**Kick-off memo: crop-spraying quadcopter**

Contract sprayers working small, scattered plots want an aircraft they can carry in a van and fly minutes after parking. We will build an agricultural spraying quadcopter drone for them, 2,000 a year.

**Work**
- Carries 10 L (10 kg) of spray liquid.
- Flow adjustable from 1 to 3 L/min, over a swath of about 4 m, flying 1.5 to 2 m above the crop. No dripping once the pump stops.
- Takes standard 110° flat-fan tips with a 15 mm flange.

**Flight**
- Uses the pack our customers already own: 44.4 V, 16 Ah, 4.2 kg, 163 × 224 × 90 mm, with a socket for each pole on one end. Changed in the field without tools.
- Hovers fully loaded on no more than 3 kW, for at least 10 minutes with a fifth of the charge left.
- Full thrust at least 1.8 times the loaded weight.

**Handling**
- At most 17 kg with battery and without liquid, so that two people lift it easily.
- Packs into 850 × 850 × 650 mm with its antennas on, by one person, without tools.
- Touches down at 1.5 m/s with a full tank without lasting damage.

**Environment**
- Rain, spray mist, fertiliser and daily hosing down. Air from 0 to 40 °C; parts left in the sun reach 60 °C.

**Service**
- A damaged propeller, motor unit or leg is replaced with hand tools and no soldering.

**Cost**
- Factory cost no more than US$1,500 without the battery. Buyers compare us with a knapsack crew, so price counts for more than the last few hundred grams.

Processes and suppliers are open. Please come back with a layout, the numbers behind it, and a plain list of what it does not meet.

## Design

## What 25 kg asks of each rotor

I aim for 15 kg dry, so 25 kg at take-off. Each rotor lifts 25 × 9.81 / 4 = 61 N in hover. The 3 kW limit sets the propeller: power for a given lift falls as the diameter grows.

With 737 mm propellers (0.427 m² each), ideal power is 61^1.5 / √(2 × 1.225 × 0.427) = 466 W. At 75% rotor efficiency that is 620 W, or 2.0 N m at 2,900 rpm. Four rotors at 87% electrical efficiency draw about 2.9 kW, or 65 A. The parts add up to 15.5 kg, though; at 25.5 kg the same sums give 2.96 kW and 67 A.

Thrust rises with speed squared, so 4,150 rpm gives 125 N for 4.1 N m. I buy a frameless motor rated 2.2 N m, 5 N m peak, and drive the propeller directly. Hover at 25.5 kg takes 2.1, so its heat in 40 °C air must be measured.

## Getting two metres of aircraft into a van

Motors stand on a 1,250 mm diagonal. Neighbouring axes are 884 mm apart, so the discs clear by 147 mm.

| Choice | Taken | Rejected | Why it loses |
|---|---|---|---|
| Propeller | 737 mm | 600 mm | 2.9 × 737/600 = 3.6 kW |
| Arms | fold down | fold sideways | thrust would tilt an upright pin in its lugs, and all play there shows as droop |
| Blades | two, hinged | one piece | across a folded arm it makes the package about 1,150 mm wide; along it, it strikes the floor |
| Arm tubes | aluminium | carbon laminate | the same sections save only 0.3 kg in all; cost decides |
| Battery | on the tank, under the frame | on top of the frame | takes the electronics' place |

Folded, the aircraft is about 720 × 720 × 636 mm, of which the foam feet take 56 mm of height.

## A fold that flight keeps shut

The pin lies 27.5 mm under the tube's axis. Full thrust bends the fold with 125 N × 271 mm = 34 N m. This presses the end faces together at or above their upper rim, 48.5 mm over the pin, with at most 0.7 kN. The latch carries none of it.

On the ground a sprung hook holds the arm up: about 3.4 N m over 56 mm is 60 N. A thumb on its tail frees it. A heel on the outer lug stops the fold at 90°.

The inner tube is 32 × 1.5 mm. At its outer clamp, 487 mm from the motor, 61 N m on a section modulus of 1,047 mm³ gives 58 MPa, against a yield of 276. At the dowel hole by the fold 37 MPa triples to 111: ±56, against 97 in fatigue. Dowels in the clamps keep the motors upright.

## Blades on a 2.7 kN leash

A blade weighs about 85 g with its centre some 0.17 m out: 0.085 × 0.17 × 435² = 2.7 kN at full speed. The hub and a bridge above it share each pin. The moulded eye has 137 mm² beside its brass bush, so 20 MPa on average. I estimate a peak of 55 MPa, against 95 MPa strength at 60 °C. That leaves out weld line, creep and repeated starts, which I must calculate before release. Disc springs and acetal washers give the pivots steady friction.

The rotor runs in two 6900 bearings. A shoulder between them takes the thrust. The bell draws air through the windings, whose varnish the motor's order must still name. The controller sits below, in its own room, and the slot for the motor leads is potted so that water stays off the plugs.

## Liquid, and the drip that must not fall

Pump, flow meter and 8 mm hoses feed one nozzle under each rotor, where the downwash carries the spray down. A diaphragm valve shuts each nozzle below 0.45 bar.

Flow follows the root of pressure, so 1 to 3 L/min needs a pressure ratio of 9. From 0.45 bar that means 4.05 bar, so with a 3.5 bar pump one set of tips cannot cover the range. I choose size 015 tips (0.6 L/min at 3 bar): 1 L/min at just over 0.5 bar, but only 2.6 at 3.5. A larger tip would reach 3 but lose the low end. For 3 L/min these tips need 3 × (3/2.4)² = 4.7 bar, and I estimate 0.5 bar of loss in hoses, meter and valves. So I buy a pump that gives 3 L/min at 5.5 bar. That is 27.5 W in the liquid, for which its 80 W motor needs 34% efficiency. It weighs about 60 g more than a 3.5 bar pump, and may cost more.

## Hanging the tank, landing on the legs

The tank hangs from the four legs by clamps and from the lower plate by two posts. Its 20 brass inserts sit in blind pockets, so no fixing pierces the wall. Rotational moulding scatters them; slots or wide holes in the clamps, strap plates, pump and meter take that up.

A hard touchdown brings ½ × 25.5 × 1.5² = 29 J. Four 18 × 1.5 mm legs in 7075, bending alike over 401 mm, store M²L/6EI = 7.8 J each at yield, 31 J in all. In 6061 they would store 10 J. On soil, with 30 mm of give and the rotors still carrying the weight, each foot sees about 240 N. Hard ground lacks that give, and the braced front legs keep the four short of 31 J. So four foam feet, glued to the ends of the skids, yield 30 mm there. Pressed to half, they must be 60 mm thick under the tube, which takes 56 of the 650 − 580 = 70 mm of height left.

The tube bears on 18 × 100 mm of each foot, so 240 N makes 0.13 MPa, about where I expect polypropylene foam of 30 g/L to give way. It may well prove stiffer: the tube yields at 505 MPa × 296 mm³ = 150 N m, so a skid stands 150 / 0.147 = 1.0 kN a foot, and a leg 150 / (0.401 × sin 20°) = 1.1 kN.

## Materials and processes at 2,000 aircraft a year

| Pieces | Material | Process | What it asks |
|---|---|---|---|
| Frame plates, bridge, antenna plates | 6061 | laser | flat outlines |
| Arm tubes, brace | 6061 | sawn | stock sizes |
| Legs, skids | 7075 | sawn | stock sizes |
| Root clamps, hinges, pods, bells, hubs, leg sockets | A380 | die casting, machined fits | draft, cored holes |
| Motor shaft | 420 stainless | turned, hardened, ground | grinding reliefs |
| Blades | PBT-GF30 | injection moulding over the bush | takes up almost no water |
| Tees, tank clamps | PA6-GF30 | injection moulding | parting on the tube's axis |
| Nozzle body, valve nut | PP-GF30 | injection moulding | threads cut afterwards |
| Tank | HDPE | rotational moulding | 3 mm wall; cheaper tool than blow moulding |
| Canopy | ASA | vacuum forming | draft |
| Skid feet | polypropylene foam, 30 g/L | hot-wire cut, drilled | one straight section |

Casting pays because most of these pieces are needed 8,000 or 16,000 times a year.

Stators, magnet rings, controllers, bearings, pump, sensors, flight electronics, fittings, hoses, straps and screws are bought.

## Leads through a moving joint

Each arm has an 80 A controller and a peak draw of about 46 A; its 60 A fuse is not in the model yet. Its leads run inside the tubes. Opening the fold takes up about 42 mm of lead; three loose turns of 8.5 mm radius and 64 mm pitch hold 58 mm. The spray hose runs outside, under the arm.

## Building and mending it

1. Fit saddles, leg sockets and distribution board to the lower plate.
2. Clamp in the legs, then raise and clamp the tank with its pump; add brace, skids and their feet.
3. Build the arms, lay them in the saddles, plug them in, and close caps and top plate.
4. Fit electronics, antennas, canopy, hoses, blade straps, propellers and battery.

To take off a pod, open its cover, pull its plugs and its hose, and undo four clamp screws. The battery is unstrapped, unplugged, lifted 6 mm and drawn out to the rear.

## Check against the brief

The open points below hold up its release, two above all: hot blades must pass their spin test, and the distance to people must be worked out.

| Target | Verdict |
|---|---|
| 10 L, 10 kg | load carried in the sizing; the tank's brimful volume to be tested |
| 1 to 3 L/min | to be tested: 3 L/min calculated, at 4.7 + 0.5 = 5.2 of the pump's 5.5 bar; 1 L/min lies close to the valves' opening pressure and under the 1 bar or so that a full fan needs, so it takes a second set of tips, size 01, at 1.2 bar |
| 4 m swath, no drip | to be tested |
| Standard tips | met: 15 mm flange, keyed by the cap |
| Customers' pack, changed without tools | size met: 164 × 230 mm pocket, 7.8 mm free above for the 6 mm lift; open: the buyer must name its sockets |
| 3 kW hover | to be tested; 2.96 calculated, with the pump off; missed with pump and electronics, at 3.06: needs 755 mm propellers or 0.4 kg less |
| 10 min with a fifth left | to be tested; 0.8 × 16 / 69 h = 11.1 min, pump on |
| Thrust 1.8 × weight | to be tested; 500/250 = 2.0 calculated |
| 17 kg dry | met: about 15.5 kg |
| 850 × 850 × 650 mm, no tools | met: about 720 × 720 × 636, with the rotors strapped; unfolding to be timed |
| 1.5 m/s touchdown | to be tested; about 240 N a foot calculated, on soil or on the foam feet, against 1.0 kN at yield; landing on one skid first is still to be calculated |
| Rain, mist, fertiliser, hosing, 0 to 60 °C | to be tested; the motor's steel washers and circlips and the fold's steel-backed bushes must become stainless |
| Repair without soldering | met: plugs and screws, and a new cable tie for a leg |
| US$1,500 | open: not costed, and due before release; aluminium tubes, castings and the rotational mould serve it |

Weak spots, all still open:

- Take-off mass comes to about 25.5 kg. Where a licence class ends at 25 kg, the tank may take only 9.5 L. The buyer must say whether one applies; if so, 0.5 kg has to come off.
- Neither fold nor motor keeps the rotor of a folded arm from turning. So each arm carries a hook-and-loop strap, 25 × 450 mm, that ties both blades to its tube for transport. In flight it is wound nearly four times round tube and hose. A loose end could reach the blades, so it must be pressed down before each start, and needs a keeper that is yet to be drawn.
- In a hard landing I expect the leg sockets' M3 clamp screws to suffer first. Their load needs a sum, and M4 if they fall short.
- I estimate blade flutter from 4,950 rpm at 60 °C, not far above the 4,150 we use. A full pack (50.4 V × 100 rpm/V) could reach 5,040 unloaded, so the speed controllers must be set to cap the rotors at 4,150. Hot blades must still pass a guarded spin test above that.
- A quadcopter that loses one motor comes down. The flight controller has to be set to keep it below a height and inside a boundary chosen for each plot, and to stop all rotors once it tips; the distance to people is to be worked out.

design.py (build123d, millimetres) builds the pieces and their assembly, and ends with product, the parts list, where each made piece names the folder of its shop programs. Its other words: bodies: what moves as one, the first standing still; joins: how the copies of a body hold; joints: a tree, each at 0 in the pose drawn; stops: copies that meet at the end of a range; springs: their two ends; cables: drawn only; order: each copy with the way it comes from, and how far; show: about six seconds of the product at work; carries: the load of its use; yearly: how many are made in a year; spec: the ratings, loads, sizes and flows of such a product; drives: what moves each axis; tools: tool points with their payload; balances: it walks, flies, swims or balances. Part 1 of 4:

FILE: design.py
"""10-litre crop-spraying quadcopter with umbrella-folding arms. The nose points to -y."""
import functools
import math

from build123d import *


# Layout
MOTOR_R = 625
HINGE_R = 354
ARM_Z = 449
ARM_ANGLES = (315, 45, 135, 225)  # front right, rear right, rear left, front left
ARM_NAMES = ("front right", "rear right", "rear left", "front left")
ROTOR_ANGLES = (57, 18, -24, 125)
ROTOR_HANDS = (-1, 1, -1, 1)  # 1 turns anticlockwise, seen from above
CAST_DRAFT, MOULD_DRAFT = 2, 1
CLEAR = {3: 3.4, 4: 4.5, 5: 5.5}
PITCH = {3: 0.5, 4: 0.7, 5: 0.8}
DOWEL, DOWEL_SEAT, DOWEL_HOLE = (4, 6), 3.98, 4.05  # pressed into a casting, it stands in a reamed hole of the tube

PLATE_T, PLATE_TOP = 3, 429
PLATE_Z = PLATE_TOP - PLATE_T
PLATE_HALF = (132, 151, 156)  # across, along, and to the corner faces
TOP_T, TOP_Z = 2, 469
TOP_HALF = (120, 136, 144)
TOP_WINDOW = (90, 110)  # the distribution board passes through it
ROOT_RS = (88, 138)
ROOT_W, ROOT_T, ROOT_H, ROOT_SCREW = 51.6, 12, 19.5, 21
ARM_D, ARM_WALL, OUTER_WALL, THIN_WALL, TUBE_START = 32, 1.5, 1.2, 1, 78
ARCH_R, SEAL_R, SEAL_T, SEAL_START, SEAL_BORE = 23, 25.5, 10, 145, 30.4
RIM_GAP, RIM_TAPE = 2, (5, 3)  # the canopy squeezes a foam tape by a third
LEAD_X, LEAD_H, LEAD_NOTCH, LEAD_D, LEAD_CLIP_Y = 28, 8, 10, 6.5, 112  # the battery leads leave by two notches in the rear wall
LEAD_CLIP = (6, 1.2, 10, 11)  # loop, band, width, and from lead to screw
CANOPY_HALF = (131, 150, 152)
ROOF_HALF = (60, 95, 98)
EAVE_Z, ROOF_Z, CANOPY_WALL, CANOPY_DRAFT, CANOPY_FILLET = 487, 511, 2, 3, 6
FLUTE_W, FLUTE_DEEP, NOSE_FLUTE_X = 18, 3, 55
CANOPY_SCREW_Z, CANOPY_WASHER = 441, 0.8  # a 1 mm rubber washer, as squeezed, keeps the rain out of the hole
BRACKET_T, BRACKET_W, BRACKET_FOOT, BRACKET_H, BRACKET_SCREW = 1.5, 28, 22, 19, (110, 8)
CLINCH_HOLE = 4.2
CAMERA_Z, CAMERA_SIZE, CAMERA_SCREW, CAMERA_SEAL, LAMP_X = 454, (94, 32, 27), 20, 1, 31.5
GPS_X, GPS_Z, GPS_D, GPS_H, MAST_D = 172, 565, 57, 15, 6
GPS_PLATE, GPS_PLATE_SCREW = (102, 192, 56, 4), (122, 21)  # from x, to x, width, thickness; the outer pair of its screws
GPS_FOOT_D, GPS_FOOT_H, GPS_FOOT_SCREW, MAST_DEPTH, MAST_HOLE = 30, 28, 8, 18, MAST_D + 0.1
MAST_TIE_Z, GPS_LEAD_D = 515, 3
BOARD_SIZE, BOARD_T, BOARD_CORNER, BOARD_SCREW, STANDOFF_H = (84, 104), 2, 8, (26, 47), 8
ARM_SOCKET = (28, 28)
XT60_PINS, XT30_PINS = (7.2, 4.5), (5, 1.8)  # pitch and hole
AUX_SOCKETS = ((-10, -42), (10, -42))
MAIN_PADS = ((10, 38), (-10, 38))  # plus and minus
GROMMET_AT = (92, 26)  # antennas ahead, pump and sensors behind, all beside the battery's way out
GROMMET_HOLE, GROMMET_D, GROMMET_BORES = 12, 16, (7, 3)  # for two leads and for one
CAMERA_GROMMET, FLOOR_DRAIN = (0, -128), (55, 136, 3)
CAMERA_SOCKET = (-18, 13, 5)  # under the camera: height, depth and diameter
AERIAL_SPACING, AERIAL_H = 32, 28
BUNG_T, BUNG_WAYS = 6, ((3, -6, 4), (-3, -6, 4), (0, -0.5, 3))  # across, up and diameter of plus, minus and signal

# Fold: x runs outward from the parting of the two sleeves, z up from the tube's axis
SLEEVE_L, SLEEVE_D, SLEEVE_DRAFT, SLEEVE_FLOOR, SLEEVE_WAY = 50, 39, 1, 4, 26
EAR_Y, EAR_Z, EAR_SCREW = 26, (-6.5, 4), (42, 21.5)
SLIT_W, SLIT_START, EAR_CLEAR = 1.2, 8, 3.5
SLEEVE_BORE, SLEEVE_DOWEL_X = ARM_D + 0.15, 38  # takes drawn tube at its upper limit
SLEEVE_RIM, WAY_R = (42, 3), 1.5
FOLD_SEAL, SEAL_GROOVE = (30, 1.6), (31.2, 35.4, 1.2)  # O-ring as bought; its groove's diameters and depth
PIVOT_Z, PIVOT_D, LUG_R, LUG_HALF, FORK_HALF, LUG_CUT_Z = -27.5, 6, 7.5, 7, (8.1, 15), -19.6
BUSH_D, BUSH_L = 8, 7
HEEL = (PIVOT_Z - LUG_CUT_Z, 15)  # its flat face and its reach, from the pivot
TOOTH_L, TOOTH_W, TOOTH_Z = 7.5, 12, 30.5
LATCH_PIVOT, LATCH_T, LATCH_PIN, LATCH_OPEN = (9, 29), 10, 4, 16
HOOK_PLAY, HOOK_BITE = 0.2, 3.5
CHEEK_Y, CHEEK_Z, GUARD, PAD_Z, PAD_L = (5.3, 10), 35, (30, 30), 21.5, 44  # the guard is the cheeks' low part, beside the spring
SPRING_X, SPRING_D, SPRING_SEAT, SPRING_Z = 25, 6, 6.5, (20, 36)
SPRING_WIRE, SPRING_FREE = 0.8, 19.5
FOLD = 90

# Motor pod: x outward, z up from the tube's axis
BASE_D, BASE_Z, BASE_WALL = 86, (-15, 8), 3
CLAMP_X, BULKHEAD_X, CLAMP_GAP = -88, (-46, -42), 0.4
CLAMP_HALF, CLAMP_EAR, CLAMP_SCREWS = 27.5, (7, 4.5), ((-83, -71), 23)
CAP_RECESS = ((-77, -59), 13, 6, 1)  # places, length, width and depth
POD_DOWEL_X = sum(CLAMP_SCREWS[0]) / 2
LEAD_HOLE, LEAD_Z, LOOM_D = 18, -4.3, 9  # an XT60 plug passes the hole
POST_D, POST_Z, POST_SHOULDER = 30, (3.5, 33), (36, 13)
BEARING = (10, 22, 6)  # 6900
BEARING_Z, BEARING_SEAT, LIP_D = (6.5, 25.5), BEARING[1] + 0.01, 19  # the seats are H7
WAVE_WASHER = (21.6, 17.8, 0.3, 1.2)  # outside, bore, sheet and working height; 2.06 free, 30 N
CLIP_GROOVE = (23, 1.1)  # DIN 472
PHASE_SLOT = (-25, 24, 12)  # place, length and width; the motor's plug passes it
PHASE_D, PHASE_PITCH, PHASE_LEAN = 2.5, 3.2, 40  # the motor's three leads, where they cross the slot
COVER_D, COVER_FLAT, COVER_T, COVER_SCREW_R, COVER_SCREW_ANGLES = 82, 40.8, 3, 35.5, (45, 135, 225, 315)
LAMP_HOLE, DRAIN_HOLE, COVER_TAP = (-34, 4), (32, 2.5), 8
STATOR_D, STATOR_H, STATOR_TEETH, MAGNETS = 72, 20, 24, 28
BELL_D, BELL_Z, BELL_BORE, BELL_ROOF, BELL_PAD, BELL_CHAMFER = 82, (9, 40), 79, 37, (38, 34), 1.5
BELL_BOSS = (20, 32)  # diameter and lower end
VENT_Z, VENT_GROOVE, VENT_D, VENTS = 35.7, (3, 0.5), 2.5, 24
SHAFT_HEAD, SHAFT_END, WASHER_T = (14, 3), 2.5, 1.5
HUB_T, HUB_BAR, HUB_PAD, HUB_SCREW, HUB_POST = 4, 18, (24, 34), (7, 12), (11, 7)
BLADE_PIVOT, BLADE_Z, FRICTION_T, BRIDGE_W, BRIDGE_T = 36, 56, 1, 17, 4
ROOT_D, ROOT_WALL, ROOT_BOSS_D, BLADE_T = 34, 6, 21, 8.5
BLADE_SPRING = (20, 10.2, 0.5, 0.8)  # DIN 2093 C disc: outside, bore, sheet and fitted height; 1.15 free, 220 N
BRIDGE_Z = BLADE_Z + BLADE_T + FRICTION_T + BLADE_SPRING[3]
BLADE_PIN, BRIDGE_BORE, NUT_POCKET = (6, 20), 6.1, (8.2, 8)  # shoulder; reamed hole; flats and depth
BLADE_BUSH, PIVOT_SLEEVE_D, THRUST_WASHER = (14, 10), 9.95, (10.2, 22)
BLADE_SWING = 135
# Blade stations from the pivot: distance, leading edge, trailing edge, pitch, thickness, height of the underside
# 11 inch pitch; a pair lifts 61 N at 2,900 rpm for 2 N m, and 125 N at 4,150 rpm for 4.1 N m
# At 4,150 rpm a blade pulls 2.7 kN: 55 MPa in the eye and, as its cone offsets the lift, 38 in the shank; half of each in hover
# The polyester takes up no water and breaks at 130 MPa, 95 at 60 C; the blade is free of flutter to 6,000 rpm, 4,950 at 60 C
BLADE_ROWS = ((0, 14, -14, 0, 5.9, 1.3), (10, 14, -14, 0, 5.9, 1.3), (20, 14.2, -14.6, 3, 5.9, 1.3), (32, 16, -19, 10, 5.9, 1.4), (46, 19.5, -26.5, 16, 5.9, 1.5), (62, 23, -34, 19.5, 5.9, 1.6),
              (80, 25.5, -38.5, 20, 5.9, 1.8), (100, 26, -39, 18.6, 5.9, 2.1), (125, 25.3, -38, 16, 5.9, 2.7), (150, 24.2, -36, 13.8, 5.9, 3.3), (175, 22.8, -33.7, 12.2, 5.7, 4), (200, 21.3, -31.2, 10.9, 5.2, 4.8),
              (225, 19.6, -28.6, 9.9, 4.6, 5.7), (250, 17.8, -25.8, 9, 3.9, 6.6), (275, 15.4, -22.8, 8.3, 3.2, 7.5), (297, 12.4, -19.8, 7.7, 2.6, 8.3), (316, 8.4, -17, 7.3, 2.1, 9), (332.5, 2.5, -14.5, 7, 1.7, 9.6))
BLADE_EDGE, BLADE_PARTING = 0.7, 0.15

# Drop nozzle: heights in the pod's frame; the body's own origin is where the valve crosses the stem
SOCKET_HEAD, SOCKET_D, SOCKET_END, SOCKET_SCREW = (38, 11), 24, -76, 15.2
DROP_D, DROP_TOP, DROP_SLOT = 18, -30, (-104.5, 45, 10)  # the slot reaches the hose's release collar
NOZZLE_Z, COLLAR_D, COLLAR_Z, STEM_D, STEM_END = -159, 23, (15, 30), 15, -29
TURRET, INLET_D, G18, INLET_TAP = (22, 17), 15.6, (9.73, 0.907), 7
VALVE_THREAD, VALVE_X = (22, 1.5, 8), 21  # diameter, pitch, length
STEM_LUG_D, STEM_LUG_X, STEM_LUG_H = 18.6, (4.7, 6.5), 3.5  # four bayonet lugs, so that one cap sets the fan across the flight on every arm
LEDGE_T, LEDGE_Y, LEDGE_STOP, CAP_TURN = 3, (-3.2, 3.6), 2.5, 43
NOZZLE_EAR = (-14, 24, 5.5)
NUT_D, NUT_X, NOSE_D, NOSE_X = 28, (12, 27), 16, 37
GREEN_D, GREEN_WING, GREEN_Z = 23, 15.5, (-20, -37)
UNION_AT, UNION_SLOPE = (-39, -51), 45
TIE_RS = (245, 425)
BLADE_STRAP_R = 452

# Landing gear
SKID_X, SKID_Z, SKID_L, GEAR_D, GEAR_WALL = 272, 13, 510, 18, 1.5
SKID_FOOT = (40, 60, 100)  # width, thickness under the skid, and length
LEG_Y, SPLAY, LEG_START, LEG_SOCKET_TOP = 58, 20, 16, 11
BRACE_Z, BRACE_D, BRACE_START = 126, 16, 19
TEE_WALL, TEE_GAP, TEE_HALF, TEE_STEM, TEE_EAR = 2.5, 0.4, 18, 38, 4.5
TEE_BOSS, TEE_CROWN, TEE_PILOT = 9, 12, 2.3
LEG_PEG = (5, 28, 2.5)  # diameter, height over the skid and length; it stands in a cross hole of the leg
LEG_SOCKET_D, LEG_SOCKET_L, LEG_FLANGE, LEG_SCREWS = 25, 38, (-24, 12, 20, 5), ((-18.5, 1.5), 16)
LEG_EAR = (30, 14.5, 18.5)  # screw below the plate, screw from the axis, rib from the axis
LEG_SLIT_START, LEG_TAP, LEG_BORE = 14, 7, GEAR_D + 0.1  # the bore takes drawn tube at its upper limit
LEG_TIE_Z = 345
TANK_CLAMP_Z, TANK_CLAMP_H, TANK_CLAMP_SCREW = 286, 20, 14.5

# Tank
TANK_WALL, TANK_R = 3, 7
TANK_FRONT = ((75, 210), (149, 270), (149, 302), (130, 333))  # half of the section, from the bottom
TANK_PLAN = ((108, -165), (149, -108), (149, 108), (108, 165))
KEEL = ((56, 184), (82, 220), (-125, 62))
BAND = ((110, 196), (118, 260), (-38, 42))
SPOUT_W, SPOUT_Y, SPOUT_Z, SPOUT_LIP, SPOUT_ROOT = 120, -238, 345, 333, (-160, 218)
SADDLE_Z, SADDLE_FLANK, SADDLE_LIP = 326, 18, 5
STRAP_RECESS = (56, 2.5)
BATTERY = (163, 224, 90)
NECK_D, NECK_PITCH, NECK_BORE, NECK_H, NECK_HOLE, NECK_FLANGE, NECK_RELIEF = 100, 4, 86, 27, 92, (107, 3), 9
CAP_D, CAP_H, CAP_T, CAP_RIB, VENT_HOLE = 107, 28, 3, 1.2, 6
CAP_SKIRT = (100.8, 7.5)  # the plain skirt squares the cap before its thread starts
GASKET_D, GASKET_SHEET, GASKET_T = 100.1, 3, 2.55  # 35 Shore, as cut and as squeezed by hand
OUTLET_Y, OUTLET_D, OUTLET_H, OUTLET_HOLE, G14 = 34, 36, 28, 22, (13.16, 1.337)
PORT_SEAL, PORT_SEAL_FREE = 1.2, 1.5  # the rings under the threaded fittings
POST_AT, TANK_POST_D = (36, -132), 8
INSERT_D, INSERT_POCKET, INSERT_FLANGE, INSERT_L = 7, 11.5, (9, 1), 10  # heat-set in blind pockets of the wall
STRAP_W, STRAP_T, STRAP_Z, STRAP_SCREW, STRAP_PLATE = 25, 1, 286, 19, (12, 3)
INSERT_SLOT = 5.5  # slots in strap plates, tank saddles, tank clamps and the flow meter's foot take up the scatter of the tank's inserts
PUMP_Y, PUMP_Z, PUMP_SCREWS = (72, 195), 183, (28, (90, 136))
PUMP_HOLE = 5.5  # the pump is ordered with wide holes in its foot, which take up the scatter of the tank's inserts
PUMP_SCREW_L, PUMP_WASHER = 12, (9, 0.8)  # the washer is captive on its screw, and spans the wide hole
METER_Z, METER_SCREW = 262, 22
LEVEL_Y, LEVEL_HOLE = -20, 10
BRANCH_AT = (161, 86, 252)

UP, DOWN = (Align.CENTER, Align.CENTER, Align.MIN), (Align.CENTER, Align.CENTER, Align.MAX)
SIDES = (1, -1)


def tan(degrees):
    return math.tan(math.radians(degrees))


def sin(degrees):
    return math.sin(math.radians(degrees))


def cos(degrees):
    return math.cos(math.radians(degrees))


def leg_x(z):
    return SKID_X - (z - SKID_Z) * tan(SPLAY)


def rod(d, start, end, draft=0):
    """A round bar, d across at its start, that narrows by the draft."""
    start, end = Vector(start), Vector(end)
    plane, length = Plane(start, z_dir=end - start), (end - start).length
    return Solid.make_cone(d / 2, d / 2 - length * tan(draft), length, plane) if draft else Solid.make_cylinder(d / 2, length, plane)


def drilled(d, at, way, depth, thread=0, thread_depth=0):
    """A blind hole with the drill's point, and its thread if it is tapped."""
    with BuildPart() as hole:
        with BuildSketch(Plane.XZ):
            mouth = [(thread / 2, -1), (thread / 2, thread_depth), (d / 2, thread_depth)] if thread else [(d / 2, -1)]
            Polygon((0, -1), *mouth, (d / 2, depth), (0, depth + d / 2 / tan(59)), align=None)
        revolve(axis=Axis.Z)
    return Plane(at, z_dir=way).location * hole.part


def tapped(m, at, way, depth):
    return drilled(m - PITCH[m], at, way, depth + 2 * PITCH[m], m, depth)


def pad(u0, u1, v0, v1, w0, w1, draft=0, plane=Plane.XY):
    """A block from w0 to w1 along the plane's normal, that narrows by the draft."""
    e = abs(w1 - w0) * tan(draft)
    rims = [Wire.make_polygon([plane.from_local_coords(p) for p in ((u0 + k, v0 + k, w), (u1 - k, v0 + k, w), (u1 - k, v1 - k, w), (u0 + k, v1 - k, w))]) for k, w in ((0, w0), (e, w1))]
    return Solid.make_loft(rims, ruled=True)


def turned(*profile):
    """A body of revolution about z through the points (r, z)."""
    with BuildPart() as body:
        with BuildSketch(Plane.XZ):
            Polygon(*profile, align=None)
        revolve(axis=Axis.Z)
    return body.part


def ring(outside, bore, z0, z1):
    return turned((bore / 2, z0), (outside / 2, z0), (outside / 2, z1), (bore / 2, z1))


def softened(block, radius, inset):
    """A convex, faceted block with its edges rounded, moved in by the inset."""
    core = Solid.make_box(2000, 2000, 2000, Plane((-1000, -1000, -1000)))
    for facet in block.faces():
        core = core.split(Plane(facet.center() - facet.normal_at() * radius, z_dir=facet.normal_at()), Keep.BOTTOM)
    return core.offset_3d([], radius - inset, kind=Kind.ARC)


def octagon(half, inset=0):
    x, y, corner = (h - inset for h in half)
    far = corner * math.sqrt(2)
    return [(x, x - far), (x, far - x), (far - y, y), (y - far, y), (-x, far - x), (-x, x - far), (y - far, -y), (far - y, -y)]


def polar(r, angle, across=0):
    return (r * cos(angle) - across * sin(angle), r * sin(angle) + across * cos(angle))


def both_ways(x, y):
    return [(a * x, b * y) for a in SIDES for b in SIDES]


ROOT_HOLES = [polar(r, a, s * ROOT_SCREW) for a in ARM_ANGLES for r in ROOT_RS for s in SIDES]
LEG_HOLES = [p for dx in LEG_SCREWS[0] for s in SIDES for p in both_ways(leg_x(PLATE_Z) + dx, LEG_Y + s * LEG_SCREWS[1])]
POST_HOLES = [(s * POST_AT[0], POST_AT[1]) for s in SIDES]
REAR_GROMMETS = [(s * GROMMET_AT[0], GROMMET_AT[1]) for s in SIDES]
FRONT_GROMMETS = [*((s * GROMMET_AT[0], -GROMMET_AT[1]) for s in SIDES), CAMERA_GROMMET]
LEAD_CLIP_HOLES = [(s * (LEAD_X + LEAD_CLIP[3]), LEAD_CLIP_Y) for s in SIDES]
AVIONICS_PADS = {"Flight controller": (0, -80), "Power module": (-22, 84), "Receiver": (22, 84)}


# ---------------------------------------------------------------- body

def make_lower_plate():
    with BuildPart() as plate:
        with BuildSketch() as outline:
            Polygon(*octagon(PLATE_HALF), align=None)
            fillet(outline.vertices(), 6)
            for d, places in ((CLEAR[4], ROOT_HOLES + POST_HOLES + LEAD_CLIP_HOLES), (CLEAR[3], LEG_HOLES + both_ways(*BRACKET_SCREW) + both_ways(*GPS_PLATE_SCREW) + both_ways(*BOARD_SCREW)),
                              (GROMMET_HOLE, REAR_GROMMETS + FRONT_GROMMETS), (FLOOR_DRAIN[2], both_ways(*FLOOR_DRAIN[:2]))):
                with Locations(*places):
                    Circle(d / 2, mode=Mode.SUBTRACT)
        extrude(amount=PLATE_T)
    return plate.part


def make_top_plate():
    with BuildPart() as plate:
        with BuildSketch() as outline:
            Polygon(*octagon(TOP_HALF), align=None)
            fillet(outline.vertices(), 6)
            RectangleRounded(*TOP_WINDOW, 8, mode=Mode.SUBTRACT)
            with Locations((92, 0), (-92, 0)):
                SlotOverall(70, 32, rotation=90, mode=Mode.SUBTRACT)  # antenna leads rise here
            with Locations((0, 120), (0, -120)):
                SlotOverall(100, 16, mode=Mode.SUBTRACT)
            with Locations(*ROOT_HOLES):
                Circle(CLEAR[4] / 2, mode=Mode.SUBTRACT)
        extrude(amount=TOP_T)
    return plate.part


def root_bore():
    return rod(ARM_D, (-ROOT_T, 0, ARM_Z - PLATE_TOP), (ROOT_T, 0, ARM_Z - PLATE_TOP))


def root_outline():
    return pad(-ROOT_T / 2, ROOT_T / 2, -ROOT_W, ROOT_W, ROOT_H, 0, CAST_DRAFT)


def root_pins():
    """The cores of the screw holes, which meet half way."""
    return [rod(3.1, (0, s * ROOT_SCREW, ROOT_H), (0, s * ROOT_SCREW, ROOT_H / 2), 1.7) for s in SIDES]


def root_half(hole, dowel=False):
    """Half of an arm's root clamp: a shell between two posts that stand on z = 0; the tube runs along x."""
    axis = ARM_Z - PLATE_TOP
    with BuildPart() as half:
        add(rod(ARM_D + 6, (-ROOT_T, 0, axis), (ROOT_T, 0, axis)) & root_outline())
        add([pad(-2, 2, -ROOT_SCREW, ROOT_SCREW, ROOT_H, 0, 1.5), rod(9, (0, 0, 6), (0, 0, 0), CAST_DRAFT)])
        add([rod(ROOT_W - 2 * ROOT_SCREW, (0, s * ROOT_SCREW, ROOT_H), (0, s * ROOT_SCREW, 0), 1.2) for s in SIDES])
        add([root_bore(), *root_pins(), *[pin.mirror(Plane.XY.offset(ROOT_H / 2)) for pin in root_pins()]], mode=Mode.SUBTRACT)
        if hole:
            with Locations((0, ROOT_SCREW), (0, -ROOT_SCREW)):
                Hole(hole / 2)
        if dowel:
            Hole(DOWEL_SEAT / 2)
    return half.part


def make_root_saddle():
    return root_half(4, True)


def make_root_cap():
    return root_half(CLEAR[4])


def tube(d, wall, length):
    with BuildPart() as piece:
        with BuildSketch():
            Circle(d / 2)
            Circle(d / 2 - wall, mode=Mode.SUBTRACT)
        extrude(amount=length)
    return piece.part


INNER_TUBE_L = HINGE_R - SLEEVE_FLOOR - TUBE_START
OUTER_TUBE_L = MOTOR_R + BULKHEAD_X[0] - HINGE_R - SLEEVE_FLOOR - 1


# Dowel holes, along the tube and on its top (1) or underside (-1): they set the motor upright and keep the tube from creeping
INNER_TUBE_HOLES = ((ROOT_RS[0] - TUBE_START, -1), (HINGE_R - SLEEVE_DOWEL_X - TUBE_START, 1))
OUTER_TUBE_HOLES = ((SLEEVE_DOWEL_X - SLEEVE_FLOOR, 1), (MOTOR_R + POD_DOWEL_X - HINGE_R - SLEEVE_FLOOR, -1))


def arm_tube(wall, length, holes):
    with BuildPart() as piece:
        add(tube(ARM_D, wall, length))
        add([rod(DOWEL_HOLE, (0, 0, z), (0, side * ARM_D, z)) for z, side in holes], mode=Mode.SUBTRACT)
    return piece.part


def make_inner_tube():
    return arm_tube(ARM_WALL, INNER_TUBE_L, INNER_TUBE_HOLES)


def make_outer_tube():
    return arm_tube(OUTER_WALL, OUTER_TUBE_L, OUTER_TUBE_HOLES)


SEAL_FOOT = ARM_Z - PLATE_TOP - RIM_GAP + 0.5


def make_arm_seal():
    """Closed-cell EPDM, squeezed by a third between tube and arch."""
    with BuildPart() as seal:
        with BuildSketch():
            Circle(SEAL_R)
            Rectangle(2 * SEAL_R, SEAL_R, align=(Align.CENTER, Align.MAX))
            split(bisect_by=Plane.XZ.offset(SEAL_FOOT), keep=Keep.BOTTOM)
            Circle(SEAL_BORE / 2, mode=Mode.SUBTRACT)
        extrude(amount=SEAL_T)
    return seal.part


CANOPY_H = EAVE_Z - PLATE_TOP
CANOPY_SCREW_H = CANOPY_SCREW_Z - PLATE_TOP
FLUTE_X = CANOPY_HALF[0] - CANOPY_SCREW_H * tan(CANOPY_DRAFT) - FLUTE_DEEP / cos(CANOPY_DRAFT)  # the flute's floor, at the screw
NOSE_Y = -CANOPY_HALF[1] + (CAMERA_Z - PLATE_TOP) * tan(CANOPY_DRAFT)
NOSE = Location((0, NOSE_Y, CAMERA_Z - PLATE_TOP), (90 - CANOPY_DRAFT, 0, 0))  # z points ahead, y up
FLUTE = Location((FLUTE_X, 0, CANOPY_SCREW_H), (0, 90 - CANOPY_DRAFT, 0))  # z points outward, x down
CANOPY_HOLES = [*((Rot(0, 0, a) * FLUTE, CLEAR[3]) for a in (0, 180)), *((NOSE * Pos(s * CAMERA_SCREW, 0), CLEAR[3]) for s in SIDES)]


@functools.cache
def canopy_body(inset=0):
    """The canopy's outside, or with an inset its inside; it reaches below the rim."""
    lean, below = tan(CANOPY_DRAFT), 20
    levels = [(octagon(CANOPY_HALF, -below * lean), -below), (octagon(CANOPY_HALF, CANOPY_H * lean), CANOPY_H), (octagon(ROOF_HALF), ROOF_Z - PLATE_TOP)]
    with BuildPart() as body:
        add(softened(Solid.make_loft([Wire.make_polygon([(*p, z) for p in points]) for points, z in levels], ruled=True), CANOPY_FILLET, inset))
        for angle in (0, 180):
            with BuildSketch(Plane(Rot(0, 0, angle) * FLUTE * Rot(0, 90, 0))):  # side flute, with a flat floor for the screw
                Polygon((0, -FLUTE_W / 2 + 4), (0, FLUTE_W / 2 - 4), (-9, FLUTE_W / 2 + 8), (-9, -FLUTE_W / 2 - 8), align=None)
                offset(amount=inset + 1e-9) if inset else None
            extrude(amount=90, both=True, mode=Mode.SUBTRACT)
            for s in SIDES:
                front = Rot(0, 0, angle) * NOSE
                add(rod(16 + 2 * inset, (front * Pos(s * NOSE_FLUTE_X, -60, 6.5)).position, (front * Pos(s * NOSE_FLUTE_X, 60, 6.5)).position), mode=Mode.SUBTRACT)
    return body.part


def make_canopy():
    with BuildPart() as canopy:
        add(canopy_body())
        add(canopy_body(CANOPY_WALL), mode=Mode.SUBTRACT)
        split(bisect_by=Plane.XY.offset(RIM_GAP))
        for angle in ARM_ANGLES:
            with BuildSketch(Plane((*polar(SEAL_START - 5, angle), ARM_Z - PLATE_TOP), (*polar(1, angle + 90), 0), (*polar(1, angle), 0))):
                Circle(ARCH_R)
                Rectangle(2 * ARCH_R, ARCH_R, align=(Align.CENTER, Align.MAX))
            extrude(amount=20, mode=Mode.SUBTRACT)
        with BuildSketch(Plane.XZ.offset(5 - CANOPY_HALF[1])):
            with Locations((LEAD_X, LEAD_H), (-LEAD_X, LEAD_H)):
                Circle(LEAD_NOTCH)
                Rectangle(2 * LEAD_NOTCH, LEAD_NOTCH, align=(Align.CENTER, Align.MAX))
        extrude(amount=-10, mode=Mode.SUBTRACT)
        for place, d in CANOPY_HOLES:
            with Locations(place):
                Cylinder(d / 2, 10, mode=Mode.SUBTRACT)
    return canopy.part


BRACKET_X = FLUTE_X + CANOPY_SCREW_H * tan(CANOPY_DRAFT) - CANOPY_WALL / cos(CANOPY_DRAFT)  # the bracket's outer corner
BRACKET_BEND = 90 + CANOPY_DRAFT
BRACKET_HOLE_UP = CANOPY_SCREW_H / cos(CANOPY_DRAFT) - CANOPY_WALL * tan(CANOPY_DRAFT)


def make_canopy_bracket():
    with BuildPart() as bracket:
        with BuildSketch(Plane.XZ) as section:
            top = (-BRACKET_H * sin(CANOPY_DRAFT), BRACKET_H * cos(CANOPY_DRAFT))
            inside = -BRACKET_T * tan(BRACKET_BEND / 2)
            Polygon((-BRACKET_FOOT, 0), (0, 0), top, (top[0] - BRACKET_T * cos(CANOPY_DRAFT), top[1] - BRACKET_T * sin(CANOPY_DRAFT)), (inside, BRACKET_T), (-BRACKET_FOOT, BRACKET_T), align=None)
            fillet(section.vertices().sort_by_distance((inside, BRACKET_T, 0))[0], BRACKET_T)
            fillet(section.vertices().sort_by_distance((0, 0, 0))[0], 2 * BRACKET_T)
        extrude(amount=BRACKET_W / 2, both=True)
        with Locations(*[(BRACKET_SCREW[0] - BRACKET_X, s * BRACKET_SCREW[1]) for s in SIDES]):
            Hole(CLEAR[3] / 2)
        with Locations(Pos(-BRACKET_X, 0, 0) * FLUTE):
            Cylinder(CLINCH_HOLE / 2, 12, mode=Mode.SUBTRACT)
    return bracket.part


def make_antenna_plate():
    x0, x1, width, t = GPS_PLATE
    with BuildPart() as plate:
        with BuildSketch():
            with Locations(((x0 + x1) / 2, 0)):
                RectangleRounded(x1 - x0, width, 4)
            with Locations(*[(x, s * y) for x, y in (BRACKET_SCREW, GPS_PLATE_SCREW) for s in SIDES], *[(GPS_X + x, y) for x, y in both_ways(GPS_FOOT_SCREW, GPS_FOOT_SCREW)]):
                Circle(CLEAR[3] / 2, mode=Mode.SUBTRACT)
        extrude(amount=t)
    return plate.part


FOOT_PROFILE = ((GPS_FOOT_D / 2, 0), (GPS_FOOT_D / 2, 2.5), (GPS_FOOT_D / 2 - 0.5, 3), (7, 3), (7, 14), (4.5, GPS_FOOT_H))
SEAT_PROFILE = ((14, 0), (14, 2), (6, 2), (4.5, 10))
SEAT_DEPTH = 6.5


def make_antenna_foot():
    with BuildPart() as foot:
        add(turned((0, 0), *FOOT_PROFILE, (0, GPS_FOOT_H)))
        add(drilled(MAST_HOLE, (0, 0, GPS_FOOT_H), (0, 0, -1), MAST_DEPTH), mode=Mode.SUBTRACT)
        with Locations(*both_ways(GPS_FOOT_SCREW, GPS_FOOT_SCREW)):
            Hole(CLEAR[3] / 2)
    return foot.part


def make_antenna_seat():
    with BuildPart() as seat:
        add(turned((0, 0), *SEAT_PROFILE, (0, SEAT_PROFILE[-1][1])))
        add(drilled(MAST_HOLE, (0, 0, SEAT_PROFILE[-1][1]), (0, 0, -1), SEAT_DEPTH), mode=Mode.SUBTRACT)
    return seat.part


MAST_Z = PLATE_Z + GPS_FOOT_H - MAST_DEPTH
MAST_L = GPS_Z - SEAT_PROFILE[-1][1] + SEAT_DEPTH - MAST_Z


def make_antenna_mast():
    """Steel tube on a four-screw plate: the antenna's first mode lies above the rotors' 69 Hz."""
    return tube(MAST_D, THIN_WALL, MAST_L)


ARM_SOCKET_PLACES = [(math.copysign(ARM_SOCKET[0], cos(a)), math.copysign(ARM_SOCKET[1], sin(a)), a + 90) for a in ARM_ANGLES]


def make_distribution_board():
    with BuildPart() as board:
        with BuildSketch() as outline:
            Rectangle(*BOARD_SIZE)
            chamfer(outline.vertices(), BOARD_CORNER)
            with Locations(*both_ways(*BOARD_SCREW)):
                Circle(1.6, mode=Mode.SUBTRACT)
            with Locations(*MAIN_PADS):
                Circle(2.2, mode=Mode.SUBTRACT)
            for sockets, (pitch, d) in ((ARM_SOCKET_PLACES, XT60_PINS), ([(*at, 0) for at in AUX_SOCKETS], XT30_PINS)):
                with Locations(*[Vector(x, y) + Vector(polar(s * pitch / 2, turn)) for x, y, turn in sockets for s in SIDES]):
                    Circle(d / 2, mode=Mode.SUBTRACT)
        extrude(amount=BOARD_T)
    return board.part


# ---------------------------------------------------------------- fold

def ear_screw(s, y):
    """Where a sleeve's clamp screw bears: square to the drafted rib."""
    x = EAR_SCREW[0]
    return Location((s * x, y * EAR_SCREW[1], EAR_Z[1] - x * tan(SLEEVE_DRAFT)), (0, s * SLEEVE_DRAFT, 0))


def hinge_lug(s, y0, y1, heel):
    """A pivot lug with its gusset, drafted both ways from the parting."""
    with BuildPart() as lug:
        with BuildSketch(Plane.XZ):
            if heel:  # its flat face lies on the other sleeve's milled land at full fold
                Polygon((0, -10), (0, PIVOT_Z), (-LUG_R, PIVOT_Z), (HEEL[0], PIVOT_Z - LUG_R + 1), (HEEL[0], PIVOT_Z - HEEL[1] + 0.4), (0, PIVOT_Z - HEEL[1]), (7, PIVOT_Z - LUG_R), (32, -10), align=None)
            else:
                Polygon((0, -10), (s * 32, -10), (s * 5, PIVOT_Z - LUG_R + 1.9), (0, PIVOT_Z), align=None)
            with Locations((0, PIVOT_Z)):
                Circle(LUG_R)
        extrude(amount=20, both=True)
        add(pad(y0, y1, -45, 0, 0, 35, 1.5, Plane.YZ) + pad(y0, y1, -45, 0, 0, -35, 1.5, Plane.YZ), mode=Mode.INTERSECT)
    return lug.part


def hinge_pockets(s):
    """What is cored from the parting: the ribs, the rounded mouth that the leads slide over, and the inner sleeve's groove for the seal."""
    ribs = [pad(*sorted((y * 18.4, y * (EAR_Y - 2.3))), EAR_Z[0] + 2.4, EAR_Z[1] - 2.4, 0, s * (EAR_SCREW[0] - 9), 1.7, Plane.YZ) for y in SIDES]
    waist = SLEEVE_WAY / 2 - (SLEEVE_FLOOR + 1 - WAY_R) * tan(4)
    inside, outside, depth = SEAL_GROOVE
    with BuildPart() as face:
        with BuildSketch():
            with BuildLine():
                Polyline((s * WAY_R, waist), (s * WAY_R, 0), (0, 0), (0, waist + WAY_R))
                RadiusArc((0, waist + WAY_R), (s * WAY_R, waist), -s * WAY_R)
            make_face()
            if s < 0:
                Polygon((0, inside / 2 - 0.05), (0, outside / 2 + 0.05), (-depth, outside / 2), (-depth, inside / 2), align=None)
        revolve(axis=Axis.X)
    return [*ribs, *face.solids()]


SLEEVE_DOWEL_Z = PAD_Z - SLEEVE_DOWEL_X * tan(SLEEVE_DRAFT)


def hinge_half(s, cast):
    """A slit sleeve for the tube on side s (-1 inner, 1 outer), with its lugs; die-cast along x."""
    end, stock = s * SLEEVE_L, 0.6
    with BuildPart() as half:
        add([rod(SLEEVE_D, (0, 0, 0), (end, 0, 0), SLEEVE_DRAFT), rod(SLEEVE_RIM[0], (0, 0, 0), (s * SLEEVE_RIM[1], 0, 0), CAST_DRAFT)])
        add(pad(-EAR_Y, EAR_Y, *EAR_Z, 0, s * (SLEEVE_L - 3), SLEEVE_DRAFT, Plane.YZ))
        add(pad(-CHEEK_Y[0] - 1, CHEEK_Y[0] + 1, 15, PAD_Z, 0, s * PAD_L, SLEEVE_DRAFT, Plane.YZ))
        if s < 0:
            for y in SIDES:
                add(hinge_lug(s, *sorted((y * (FORK_HALF[0] - stock), y * (FORK_HALF[1] + stock))), False))
            add(pad(-FORK_HALF[0] - 1, FORK_HALF[0] + 1, LUG_CUT_Z - stock, -15, 0, -HEEL[1] - 2, SLEEVE_DRAFT, Plane.YZ))  # the heel's land
            add(pad(-TOOTH_W / 2, TOOTH_W / 2, 15, TOOTH_Z, 0, -TOOTH_L, CAST_DRAFT, Plane.YZ))
        else:
            for y in SIDES:
                add(hinge_lug(s, *sorted((y * 1.3, y * (LUG_HALF + stock))), True))
                add([pad(*sorted((y * CHEEK_Y[0], y * CHEEK_Y[1])), 14, top, 0, length, 1.5, Plane.YZ) for length, top in ((16, CHEEK_Z), GUARD)])
        add(rod(ARM_D - 0.6, (end, 0, 0), (s * (SLEEVE_FLOOR + 0.4), 0, 0), 1.4), mode=Mode.SUBTRACT)
        add(rod(SLEEVE_WAY, (s * (SLEEVE_FLOOR + 1), 0, 0), (s * WAY_R, 0, 0), 4), mode=Mode.SUBTRACT)
        add(hinge_pockets(s), mode=Mode.SUBTRACT)
        if cast:
            return half.part
        add(rod(SLEEVE_BORE, (end, 0, 0), (s * SLEEVE_FLOOR, 0, 0)), mode=Mode.SUBTRACT)
        add(pad(*sorted((s * SLIT_START, end * 1.1)), -30, 30, -SLIT_W / 2, SLIT_W / 2), mode=Mode.SUBTRACT)
        for y0, y1 in ((-FORK_HALF[0], FORK_HALF[0]), (FORK_HALF[1], 25), (-25, -FORK_HALF[1])) if s < 0 else ((LUG_HALF, 17), (-17, -LUG_HALF)):
            add(pad(-40, 40, y0, y1, -45, LUG_CUT_Z), mode=Mode.SUBTRACT)
        add(rod(PIVOT_D if s < 0 else BUSH_D, (0, -20, PIVOT_Z), (0, 20, PIVOT_Z)), mode=Mode.SUBTRACT)
        add(rod(DOWEL_SEAT, (s * SLEEVE_DOWEL_X, 0, 0), (s * SLEEVE_DOWEL_X, 0, PAD_Z)), mode=Mode.SUBTRACT)
        for y in SIDES:
            with Locations(ear_screw(s, y)):
                Cylinder(CLEAR[3] / 2, 2 * EAR_CLEAR, mode=Mode.SUBTRACT)
                Cylinder(3 / 2, 12, align=DOWN, mode=Mode.SUBTRACT)
        if s > 0:
            add(rod(DOWEL_SEAT, (LATCH_PIVOT[0], -12, LATCH_PIVOT[1]), (LATCH_PIVOT[0], 12, LATCH_PIVOT[1])), mode=Mode.SUBTRACT)
            add(drilled(SPRING_SEAT, (SPRING_X, 0, PAD_Z), (0, 0, -1), PAD_Z - SPRING_Z[0]), mode=Mode.SUBTRACT)
    return half.part


def make_inner_hinge(cast=False):
    return hinge_half(-1, cast)


def make_outer_hinge(cast=False):
    return hinge_half(1, cast)


LATCH_TOP, LATCH_UNDER, LATCH_TAIL, LATCH_BORE, HOOK_X, HOOK_Z = 39.5, 33, 31, LATCH_PIN + 0.1, -TOOTH_L - HOOK_PLAY, TOOTH_Z - HOOK_BITE
LATCH_TOE = [(x, PAD_Z - x * tan(SLEEVE_DRAFT)) for x in (2, 6.5)]  # stands on the outer sleeve's pad, so the latch keeps its place and its spring when the arm is folded
# Corners of the latch with their radii: hook tip, throat, toe, boss, heel, tail, back and sloped nose
LATCH_OUTLINE = ((HOOK_X, HOOK_Z, 0.4), (HOOK_X, TOOTH_Z + 3.3, 1.6), (HOOK_X + 3.3, TOOTH_Z + 3.3, 1.6), (HOOK_X + 3.3, TOOTH_Z, 0.4), (LATCH_TOE[0][0], TOOTH_Z, 1.6), (*LATCH_TOE[0], 0.8), (*LATCH_TOE[1], 2),
                 (16, 23.6, 2), (19.5, 23.85, 0.5), (19.5, LATCH_UNDER, 2), (LATCH_TAIL, LATCH_UNDER, 1), (LATCH_TAIL, LATCH_TOP, 1.5), (HOOK_X - 9.5, LATCH_TOP, 1.5), (HOOK_X - 9.5, HOOK_Z + 7, 1.5), (HOOK_X - 2.5, HOOK_Z, 0.8))


def make_latch():
    """A rocker hook; its own z is the pin's axis. The pin is level with the hook, so no load on the arm can lift it; a thumb on the tail does."""
    with BuildPart() as latch:
        with BuildSketch() as outline:
            Polygon(*[p[:2] for p in LATCH_OUTLINE], align=None)
            for x, y, r in LATCH_OUTLINE:
                fillet(outline.vertices().sort_by_distance((x, y, 0))[0], r)
            with Locations(LATCH_PIVOT):
                Circle(LATCH_BORE / 2, mode=Mode.SUBTRACT)
        extrude(amount=LATCH_T / 2, both=True)
        add(drilled(SPRING_SEAT, (SPRING_X, LATCH_UNDER, 0), (0, 1, 0), SPRING_Z[1] - LATCH_UNDER), mode=Mode.SUBTRACT)
    return latch.part


def make_latch_spring():
    return tube(SPRING_D, SPRING_WIRE, SPRING_Z[1] - SPRING_Z[0])


# ---------------------------------------------------------------- motor pod

DECK_Z = BASE_Z[1] - BASE_WALL
COVER_HOLES = [polar(COVER_SCREW_R, a) for a in COVER_SCREW_ANGLES]
CLAMP_HOLES = [(x, s * CLAMP_SCREWS[1]) for x in CLAMP_SCREWS[0] for s in SIDES]
BEARING_TOP = BEARING_Z[1] + BEARING[2]
LIP_Z = (BEARING_Z[0] + BEARING[2], BEARING_Z[1] - WAVE_WASHER[3])  # the shoulder between the two bearings takes the thrust
COVER_Z = BASE_Z[0] - COVER_T
CAP_END_X = BULKHEAD_X[0] - 0.5


def clamp_shell(x1, way, ear):
    """Half of the pod's tube clamp with its ears, below (-1) or above (1) the tube."""
    with BuildPart() as shell:
        add(rod(SLEEVE_D, (CLAMP_X - 1, 0, 0), (x1 + 1, 0, 0)))
        add(pad(CLAMP_X, x1, -30, 30, way * CLAMP_GAP, way * 22, CAST_DRAFT), mode=Mode.INTERSECT)
        add(pad(CLAMP_X, x1 if way < 0 else CLAMP_SCREWS[0][1] + 6, -CLAMP_HALF, CLAMP_HALF, way * CLAMP_GAP, way * (CLAMP_GAP + ear), CAST_DRAFT))
    return shell.part


def pod_trough(x0, x1, way):
    return rod(ARM_D, (x0 - 1, 0, 0), (x1 + 1, 0, 0)) & pad(x0, x1, -30, 30, way * CLAMP_GAP, way * 22, CAST_DRAFT)


def pod_room():
    """The hollow for the speed controller, less the cover's bosses, and the cored bore of the lower bearing."""
    with BuildPart() as room:
        add(rod(BASE_D - 2 * BASE_WALL - 0.5, (0, 0, BASE_Z[0]), (0, 0, DECK_Z), CAST_DRAFT))
        fillet(room.edges().group_by(Axis.Z)[-1], 1.5)
        for angle in COVER_SCREW_ANGLES:
            boss = rod(8.6, (COVER_SCREW_R, 0, DECK_Z + 1), (COVER_SCREW_R, 0, BASE_Z[0] - 1), CAST_DRAFT) + pad(COVER_SCREW_R, 45, -4.2, 4.2, DECK_Z + 1, BASE_Z[0] - 1, CAST_DRAFT)
            add(boss.rotate(Axis.Z, angle), mode=Mode.SUBTRACT)
        add(rod(POST_D, (0, 0, DECK_Z + 1), (0, 0, POST_Z[0]), 10), mode=Mode.SUBTRACT)
        add(rod(BEARING[1] - 0.6, (0, 0, POST_Z[0] - 1), (0, 0, LIP_Z[0] - 0.4), 1.9))
        add(rod(LIP_D - 0.6, (0, 0, LIP_Z[0] - 1), (0, 0, LIP_Z[1] + 0.4), 1.9))
    return room.part

def make_pod_base(cast=False):
    with BuildPart() as base:
        add(rod(BASE_D, (0, 0, -CLAMP_GAP), (0, 0, BASE_Z[1]), CAST_DRAFT))
        add(rod(BASE_D, (0, 0, -CLAMP_GAP), (0, 0, BASE_Z[0]), 1.5))
        add(clamp_shell(-30, -1, CLAMP_EAR[0]) - rod(COVER_D + 0.6, (0, 0, BASE_Z[0]), (0, 0, -25), -5))
        add(pad(*BULKHEAD_X, -30, 30, -CLAMP_GAP, 22, 1.5) & rod(SLEEVE_D, (-50, 0, 0), (-40, 0, 0)))
        add(pad(BULKHEAD_X[0] + 1, -38, -14.5, 14.5, -CLAMP_GAP, BASE_Z[1], CAST_DRAFT))
        add(pod_trough(CLAMP_X - 9, BULKHEAD_X[0], -1), mode=Mode.SUBTRACT)
        add(rod(POST_SHOULDER[0], (0, 0, BASE_Z[1]), (0, 0, POST_SHOULDER[1] + 0.4), 3))
        add(rod(POST_D + 1.6, (0, 0, POST_SHOULDER[1]), (0, 0, POST_Z[1]), 1.3))
        add([pod_room(), rod(BEARING[1] - 0.6, (0, 0, POST_Z[1]), (0, 0, LIP_Z[1] + 0.4), 1.9)], mode=Mode.SUBTRACT)
        if cast:
            return base.part
        add(ring(50, POST_D, POST_SHOULDER[1], POST_Z[1]), mode=Mode.SUBTRACT)
        add([rod(BEARING_SEAT, (0, 0, mouth), (0, 0, floor)) for mouth, floor in zip((0, POST_Z[1]), LIP_Z)], mode=Mode.SUBTRACT)
        add(rod(LIP_D, (0, 0, 0), (0, 0, POST_Z[1])), mode=Mode.SUBTRACT)
        add(rod(CLIP_GROOVE[0], (0, 0, BEARING_Z[0] - CLIP_GROOVE[1]), (0, 0, BEARING_Z[0])), mode=Mode.SUBTRACT)
        add(rod(LEAD_HOLE, (-50, 0, LEAD_Z), (-34, 0, LEAD_Z)), mode=Mode.SUBTRACT)
        add(rod(DOWEL_SEAT, (POD_DOWEL_X, 0, 0), (POD_DOWEL_X, 0, -SLEEVE_D)), mode=Mode.SUBTRACT)
        with BuildSketch():
            with Locations((PHASE_SLOT[0], 0)):
                SlotOverall(*PHASE_SLOT[1:], rotation=90)
        extrude(amount=BASE_Z[1], mode=Mode.SUBTRACT)
        for x, y in CLAMP_HOLES:
            add(rod(4, (x, y, -9), (x, y, 0)), mode=Mode.SUBTRACT)
        for x, y in COVER_HOLES:
            add(tapped(3, (x, y, BASE_Z[0]), (0, 0, 1), COVER_TAP), mode=Mode.SUBTRACT)
    return base.part


def make_pod_cap(cast=False):
    with BuildPart() as cap:
        add(clamp_shell(CAP_END_X, 1, CLAMP_EAR[1]))
        add(rod(ARM_D, (CLAMP_X - 1, 0, 0), (0, 0, 0)), mode=Mode.SUBTRACT)
        places, length, width, depth = CAP_RECESS
        with BuildSketch(Plane.XY.offset(SLEEVE_D / 2 - depth)):
            with Locations(*[(x, 0) for x in places]):
                SlotOverall(length, width)
        extrude(amount=2 * depth, taper=-10, mode=Mode.SUBTRACT)
        if not cast:
            with Locations(*CLAMP_HOLES):
                Hole(CLEAR[4] / 2)
    return cap.part


def make_pod_cover(cast=False):
    """The controller's heat sink; its own z = 0 is the face that meets the base."""
    with BuildPart() as cover:
        add(turned((0, 0), (COVER_D / 2, 0), (COVER_D / 2 - 0.05, -1.4), (COVER_D / 2 - 1.7, -COVER_T), (0, -COVER_T)))
        split(bisect_by=Plane.YZ.offset(COVER_FLAT), keep=Keep.BOTTOM)  # where the gate is trimmed
        add(turned((36.6, 0), (39.5, 0), (39.3, 2), (36.8, 2)) - [rod(11, (x, y, 0), (x, y, 3), -5) for x, y in COVER_HOLES])  # pilot
        for s in SIDES:
            add(rod(8, (0, s * SOCKET_SCREW, 0), (0, s * SOCKET_SCREW, 3), 4))
        if not cast:
            for d, places in ((CLEAR[3], COVER_HOLES), (3, [(0, s * SOCKET_SCREW) for s in SIDES]), *((d, [(x, 0)]) for x, d in (LAMP_HOLE, DRAIN_HOLE))):
                with Locations(*places):
                    Hole(d / 2)
    return cover.part


SHAFT_SEAT = 12
SHAFT_JOURNAL, SHAFT_PRESS, SHAFT_PILOT = BEARING[0] + 0.005, SHAFT_SEAT + 0.03, SHAFT_HEAD[0] - 0.06  # k5; pressed into the bell, 140 MPa in its boss; centres the hub
SHAFT_RELIEF = (0.15, 1.1)  # depth and width, for the wheel at each shoulder
BELL_INSIDE = ((BELL_BORE / 2, BELL_Z[0]), (BELL_BORE / 2, BELL_ROOF - 3), (BELL_BORE / 2 - 1.5, BELL_ROOF - 3), (BELL_BORE / 2 - 2, BELL_ROOF), (BELL_PAD[0] / 2 + 2, BELL_ROOF), (BELL_PAD[0] / 2, BELL_PAD[1]),
               (BELL_BOSS[0] / 2 + 0.4, BELL_PAD[1]), (BELL_BOSS[0] / 2, BELL_BOSS[1]), (SHAFT_SEAT / 2, BELL_BOSS[1]))
VENT_ANGLES = [(k + 0.5) * 360 / VENTS for k in range(VENTS)]


def make_bell(cast=False):
    """It draws air in under its skirt and through the windings, and throws it out of the holes in its groove.
    With magnets and shaft it is balanced to G6.3, by epoxy putty in the corner under its roof."""
    r, (z0, z1), stock, (width, depth) = BELL_D / 2, BELL_Z, 0.3, VENT_GROOVE
    with BuildPart() as bell:
        if cast:
            end = BELL_BOSS[1] - stock
            add(turned((BELL_BORE / 2 - stock, z0 - stock), (BELL_BORE / 2 - stock - 0.6, BELL_INSIDE[1][1]), *BELL_INSIDE[2:-2], (BELL_BOSS[0] / 2 - 0.05, end), (SHAFT_SEAT / 2 - stock, end), (SHAFT_SEAT / 2 - 0.8, z1 + stock),
                       (r - 1.2, z1 + stock), (r + stock, z1 - 1.2), (r + stock + 0.5, z0 - stock)))
        else:
            add(turned(*BELL_INSIDE, (SHAFT_SEAT / 2, z1), (r - BELL_CHAMFER, z1), (r, z1 - BELL_CHAMFER), (r, z0)))
            add(ring(BELL_D + 2, BELL_D - 2 * depth, VENT_Z - width / 2, VENT_Z + width / 2), mode=Mode.SUBTRACT)
            add([rod(VENT_D, (*polar(r, a), VENT_Z), (*polar(r - 5, a), VENT_Z)) for a in VENT_ANGLES], mode=Mode.SUBTRACT)
            with Locations(*both_ways(*HUB_SCREW)):
                Hole(3 / 2)
    return bell.part


SHAFT_GROOVE = (9.6, 1.1)  # DIN 471
CLIP_Z = BEARING_Z[0] - WASHER_T


def make_motor_shaft():
    r, top, groove, (depth, width) = SHAFT_JOURNAL / 2, BELL_Z[1] + SHAFT_HEAD[1], SHAFT_GROOVE[0] / 2, SHAFT_RELIEF
    with BuildPart() as shaft:
        add(turned((0, SHAFT_END), (r - 0.4, SHAFT_END), (r, SHAFT_END + 0.4), (r, CLIP_Z - SHAFT_GROOVE[1]), (groove, CLIP_Z - SHAFT_GROOVE[1]), (groove, CLIP_Z), (r, CLIP_Z), (r, BEARING_TOP),
                   (SHAFT_PRESS / 2 - 0.2, BEARING_TOP), (SHAFT_PRESS / 2, BEARING_TOP + 0.5), (SHAFT_PRESS / 2, BELL_Z[1]), (SHAFT_PILOT / 2, BELL_Z[1]), (SHAFT_PILOT / 2, top - 0.5), (SHAFT_PILOT / 2 - 0.5, top), (0, top)))
        add([ring(SHAFT_HEAD[0] + 1, d - 2 * depth, z - width, z) for d, z in ((BEARING[0], BEARING_TOP), (SHAFT_SEAT, BELL_Z[1]))], mode=Mode.SUBTRACT)
    return shaft.part


SPACER = (12.5, BEARING[0] + 0.1, BEARING_Z[1] - BEARING_Z[0] - BEARING[2])


def make_bearing_spacer():
    """Stands between the inner rings, so that no fitting force crosses the balls."""
    return tube(SPACER[0], (SPACER[0] - SPACER[1]) / 2, SPACER[2])


HUB_BOSS_H = BLADE_Z - FRICTION_T - BELL_Z[1]


def hub_pins():
    """The cores of the pilot bore, and of each blade pin's hole over the pocket that keeps its nut from turning."""
    flats, depth = NUT_POCKET
    rims = [Wire.make_polygon([(*polar((flats / 2 + (depth - z) * tan(2.5)) / cos(30), a), z) for a in range(0, 360, 60)]) for z in (0, depth)]
    pivot = Solid.make_loft(rims, ruled=True) + rod(BLADE_PIN[0] - 0.6, (0, 0, depth), (0, 0, HUB_BOSS_H), 3.5)
    return [rod(SHAFT_HEAD[0] - 0.6, (0, 0, 0), (0, 0, HUB_T), 4), *[pivot.translate((s * BLADE_PIVOT, 0, 0)) for s in SIDES]]


def make_hub(cast=False):
    with BuildPart() as hub:
        with BuildSketch() as outline:
            SlotCenterToCenter(2 * BLADE_PIVOT, HUB_BAR)
            RectangleRounded(*HUB_PAD, 5)
            fillet(outline.vertices().filter_by(lambda v: abs(abs(v.X) - HUB_PAD[0] / 2) < 0.01 and abs(abs(v.Y) - HUB_BAR / 2) < 0.01), 3)
        extrude(amount=HUB_T)
        draft(hub.faces().filter_by(lambda f: abs(f.normal_at().Z) < 0.1), Plane.XY, 3)
        for s in SIDES:
            add(rod(HUB_BAR - 1, (s * BLADE_PIVOT, 0, HUB_T), (s * BLADE_PIVOT, 0, HUB_BOSS_H), 3))
            add(rod(HUB_POST[1], (s * HUB_POST[0], 0, HUB_T), (s * HUB_POST[0], 0, BRIDGE_Z - BELL_Z[1] - 0.8), 1.5))  # stops the blade, and stays clear of the bridge
            add(pad(*sorted((s * HUB_POST[0], s * BLADE_PIVOT)), -2, 2, HUB_T, HUB_BOSS_H - 1, 3))
        add(hub_pins(), mode=Mode.SUBTRACT)
        if not cast:
            for d, places in ((SHAFT_HEAD[0], [(0, 0)]), (CLEAR[3], both_ways(*HUB_SCREW)), (BLADE_PIN[0], [(s * BLADE_PIVOT, 0) for s in SIDES])):
                with Locations(*places):
                    Hole(d / 2)
    return hub.part


def make_hub_bridge(bore=BRIDGE_BORE):
    """Ties the two pins together, and takes half of the blades' 2.7 kN pull."""
    with BuildPart() as bridge:
        with BuildSketch():
            SlotCenterToCenter(2 * BLADE_PIVOT, BRIDGE_W)
            SlotOverall(14, 6, mode=Mode.SUBTRACT)
            with Locations((BLADE_PIVOT, 0), (-BLADE_PIVOT, 0)):
                Circle(bore / 2, mode=Mode.SUBTRACT)
        extrude(amount=BRIDGE_T)
    return bridge.part


PIVOT_SLEEVE_L = BRIDGE_Z - BLADE_Z + FRICTION_T


def make_pivot_sleeve():
    """The blade's pin is drawn tight on it, between bridge and hub."""
    return ring(PIVOT_SLEEVE_D, BRIDGE_BORE, 0, PIVOT_SLEEVE_L)


def make_blade_bush():
    """Knurled, and moulded into the blade's root."""
    return ring(*BLADE_BUSH, 0, BLADE_T)


def blade_point(row, hand, y, up):
    """A point of a blade's section: y along the chord, up from its flat underside."""
    x, pitch, rise = row[0], row[3], row[5]
    return Vector(x, hand * y * cos(pitch), rise + y * sin(pitch) + up)


def blade_section(row, hand):
    x, lead, trail, pitch, thick, rise = row
    shank = max(0, 1 - x / 60) ** 1.5  # the oval shank fades into the aerofoil
    edge = BLADE_EDGE + shank * (thick - 3 - BLADE_EDGE)
    crown = [blade_point(row, hand, lead + (trail - lead) * f, edge + (thick - edge) * (foil + shank * (oval - foil)))
             for f, foil, oval in ((0.005, 0, 0), (0.03, 0.42, 0.4), (0.1, 0.8, 0.72), (0.27, 1, 0.97), (0.55, 0.68, 1), (0.82, 0.22, 0.8), (0.995, 0, 0))]
    nose, tail = blade_point(row, hand, lead, 0), blade_point(row, hand, trail, 0)
    return Wire([Edge.make_line(nose, crown[0]), Edge.make_spline(crown, parameters=[0, 0.06, 0.15, 0.31, 0.57, 0.83, 1]), Edge.make_line(crown[-1], tail), Edge.make_line(tail, nose)])


ROOT_PARTING = BLADE_ROWS[0][5] + BLADE_PARTING


def blade(hand):
    """Blades are weighed at the tip and paired within 3 g mm; a pair stays together on its hub."""
    with BuildPart() as piece:
        add(Solid.make_loft([blade_section(row, hand) for row in BLADE_ROWS]))
        for d, thick in ((ROOT_D, ROOT_WALL), (ROOT_BOSS_D, BLADE_T)):  # the eye, and its boss round the bush
            add(rod(d, (0, 0, ROOT_PARTING), (0, 0, (BLADE_T + thick) / 2), 0.5))
            add(rod(d, (0, 0, ROOT_PARTING), (0, 0, (BLADE_T - thick) / 2), 10))
        Hole(BLADE_BUSH[0] / 2)
    return piece.part


def make_blade_ccw():
    return blade(1)


def make_blade_cw():
    return blade(-1)


# ---------------------------------------------------------------- drop nozzle

SOCKET_L = COVER_Z - SOCKET_END
DROP_L = DROP_TOP - NOZZLE_Z - COLLAR_Z[0]


def socket_rooms():
    """The hollow of the head and its screw holes, from above, and the tube's seat, from below."""
    head, depth = SOCKET_HEAD
    seat = DROP_TOP - COVER_Z
    above = rod(head - 5, (0, 0, 0), (0, 0, 2.5 - depth), 1.5) - [rod(8.5, (0, s * SOCKET_SCREW, -depth), (0, s * SOCKET_SCREW, 0), MOULD_DRAFT) for s in SIDES]
    pins = [rod(CLEAR[3] + 0.2, (0, s * SOCKET_SCREW, 0), (0, s * SOCKET_SCREW, -depth), 0.5) for s in SIDES]
    return above, *pins, rod(DROP_D + 0.1 + 2 * (SOCKET_L + seat) * tan(0.5), (0, 0, -SOCKET_L), (0, 0, seat), 0.5)
